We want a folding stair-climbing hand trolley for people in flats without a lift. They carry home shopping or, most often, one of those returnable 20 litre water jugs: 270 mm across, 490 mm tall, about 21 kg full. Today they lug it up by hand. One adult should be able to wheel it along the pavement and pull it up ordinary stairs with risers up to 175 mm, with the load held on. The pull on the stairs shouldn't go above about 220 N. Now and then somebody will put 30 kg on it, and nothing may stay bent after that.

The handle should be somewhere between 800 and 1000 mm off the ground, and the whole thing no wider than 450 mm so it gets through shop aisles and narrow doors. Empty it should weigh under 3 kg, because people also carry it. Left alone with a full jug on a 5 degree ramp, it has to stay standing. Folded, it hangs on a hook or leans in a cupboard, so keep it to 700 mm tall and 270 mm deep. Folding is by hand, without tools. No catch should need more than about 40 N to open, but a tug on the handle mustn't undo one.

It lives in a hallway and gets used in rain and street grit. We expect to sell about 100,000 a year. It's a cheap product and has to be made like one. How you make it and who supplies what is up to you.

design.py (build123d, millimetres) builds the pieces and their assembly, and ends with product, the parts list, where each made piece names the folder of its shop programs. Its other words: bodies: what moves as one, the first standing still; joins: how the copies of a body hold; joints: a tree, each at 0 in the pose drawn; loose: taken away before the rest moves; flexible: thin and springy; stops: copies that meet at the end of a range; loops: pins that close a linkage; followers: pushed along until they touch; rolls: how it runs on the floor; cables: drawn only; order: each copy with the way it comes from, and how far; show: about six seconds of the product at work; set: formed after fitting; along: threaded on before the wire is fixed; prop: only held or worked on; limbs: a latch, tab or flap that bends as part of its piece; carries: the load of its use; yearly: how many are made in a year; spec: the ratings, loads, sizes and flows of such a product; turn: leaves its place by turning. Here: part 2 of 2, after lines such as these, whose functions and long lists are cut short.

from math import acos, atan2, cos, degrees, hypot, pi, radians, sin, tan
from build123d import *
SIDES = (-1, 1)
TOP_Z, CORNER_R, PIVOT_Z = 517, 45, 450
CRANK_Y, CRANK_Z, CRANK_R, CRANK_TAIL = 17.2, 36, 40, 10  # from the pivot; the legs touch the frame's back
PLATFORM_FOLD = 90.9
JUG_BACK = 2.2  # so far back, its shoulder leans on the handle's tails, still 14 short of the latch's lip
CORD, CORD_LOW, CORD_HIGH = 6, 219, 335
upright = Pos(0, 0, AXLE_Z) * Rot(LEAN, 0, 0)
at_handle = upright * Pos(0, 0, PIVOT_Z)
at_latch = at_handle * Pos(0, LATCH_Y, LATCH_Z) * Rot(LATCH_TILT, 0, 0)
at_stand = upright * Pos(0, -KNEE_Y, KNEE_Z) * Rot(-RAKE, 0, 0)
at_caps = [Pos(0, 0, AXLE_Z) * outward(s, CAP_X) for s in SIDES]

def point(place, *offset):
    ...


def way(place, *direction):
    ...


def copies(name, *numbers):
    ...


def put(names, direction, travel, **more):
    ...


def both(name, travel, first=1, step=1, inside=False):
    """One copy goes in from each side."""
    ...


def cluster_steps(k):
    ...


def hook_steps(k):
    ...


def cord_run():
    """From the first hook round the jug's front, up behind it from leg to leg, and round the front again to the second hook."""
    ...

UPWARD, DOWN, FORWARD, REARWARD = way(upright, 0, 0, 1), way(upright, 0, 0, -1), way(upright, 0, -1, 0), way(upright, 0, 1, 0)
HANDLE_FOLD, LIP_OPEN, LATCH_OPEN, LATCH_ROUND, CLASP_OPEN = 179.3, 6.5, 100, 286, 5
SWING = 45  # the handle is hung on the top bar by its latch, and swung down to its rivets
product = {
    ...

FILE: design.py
    "followers": [{"joint": f"clasp {k}", "between": [f"clasp {k}", f"Link-{k}"], "toward": -1} for k in (1, 2)],
    "stops": [
        {"joint": "handle", "at": 0, "between": ["Handle-1", "Frame-1"]},
        {"joint": "handle", "at": HANDLE_FOLD, "between": ["Grip-1", "Platform-1"]},
        {"joint": "latch", "at": 0, "between": ["Latch-1", "Frame-1"]},
        {"joint": "platform", "at": 0, "between": ["Bracket-1", "Carrier-1"]},
        {"joint": "platform", "at": PLATFORM_FOLD, "between": ["Platform-1", "Frame-1"]},
        {"joint": "load", "at": -JUG_BACK, "between": ["Jug-1", "Plug-1"]},
    ],

    "rolls": {"along": [0, 1, 0], "wheels": [[f"wheel {n}", f"Tyre-{n}"] for n in (2, 3, 5, 6)]},
    "cables": [{"d": CORD, "finish": "black fabric", "through": cord_run()}],  # braided elastic cord
    "carries": [{"on": ["Platform-1"], "newtons": 210}],  # the full jug
    "order": [
        {"put": ["Frame-1"]},
        {"group": "handle", "steps": [
            {"put": ["Handle-1"]}, {"put": ["Grip-1"], "along": "Handle-1"},
            put(["Cross rod-1"], REARWARD, 30),
            {"group": "latch", "steps": [{"put": ["Latch-1"]}, put(["Latch bar-1"], [1, 0, 0], 230)]}, put(["@latch"], REARWARD, 50),
            put(copies("Plug"), way(at_handle, *Vector(0, -CRANK_Y, -CRANK_Z).normalized()), 15)]},
        {"put": ["@handle"], "turn": {"at": point(upright, 0, 0, TOP_Z), "axis": [1, 0, 0], "angle": SWING},
         "path": [way(at_latch * Rot(SWING, 0, 0), 0, 0, 25), way(at_latch * Rot(SWING, 0, 0), 0, 120, 0)]},
        put(copies("Pivot washer"), FORWARD, 25), *both("Handle rivet", 40),
        put(copies("Leg block"), DOWN, 120), *both("Fork rivet", 30),
        {"group": "base", "steps": [
            {"put": ["Stand-1"]}, put(copies("Bracket"), way(at_stand, 0, 0, 1), 30), put(copies("Foot"), way(at_stand, 0, 0, -1), 25),
            *both("Link", 20, inside=True), *both("Link rivet", 35),
            put(["Carrier-1"], UPWARD, 30), *both("Fork rivet", 30, first=3)]},
        put(["@base"], FORWARD, 60), *both("Fork rivet", 30, first=5),
        put(["Platform-1"], UPWARD, 30),
        put(["Axle-1"], [1, 0, 0], 420),
        *both("Spacer", 70), *both("Thrust washer", 60, step=2),
        *[step for k, s in enumerate(SIDES) for step in ({"group": f"cluster {k + 1}", "steps": cluster_steps(k)}, put([f"@cluster {k + 1}"], [s, 0, 0], 60))],
        *both("Thrust washer", 15, first=2, step=2), *both("Hub cap", 15),
        *[put([f"R-clip-{k + 1}"], way(at, 0, 1, 0), 30) for k, at in enumerate(at_caps)],
        {"group": "load", "steps": [{"put": ["Jug-1"]}, put(["Jug cap-1"], UPWARD, 25)]}, put(["@load"], FORWARD, 300),
        *hook_steps(0), *hook_steps(1),
    ],
    "show": [
        {"move": {"frame": 25}, "seconds": 1},
        {"move": {"roll": 300}, "seconds": 1.2},
        {"move": {"cluster 1": 120, "cluster 2": 120}, "seconds": 1.2},
        {"move": {"cluster 1": 240, "cluster 2": 240}, "seconds": 1.2},
        {"move": {"roll": 500}, "seconds": 0.8},
        {"move": {"frame": 0}, "seconds": 1},
    ],
    "spec": {"size": [380, None, 900],  # the width over the clusters, without their caps
             "loads": [{"on": "Grip-1", "newtons": 220, "way": UPWARD}, {"on": "Grip-1", "newtons": 45, "way": REARWARD}]},  # up a stair, and tipping back
}
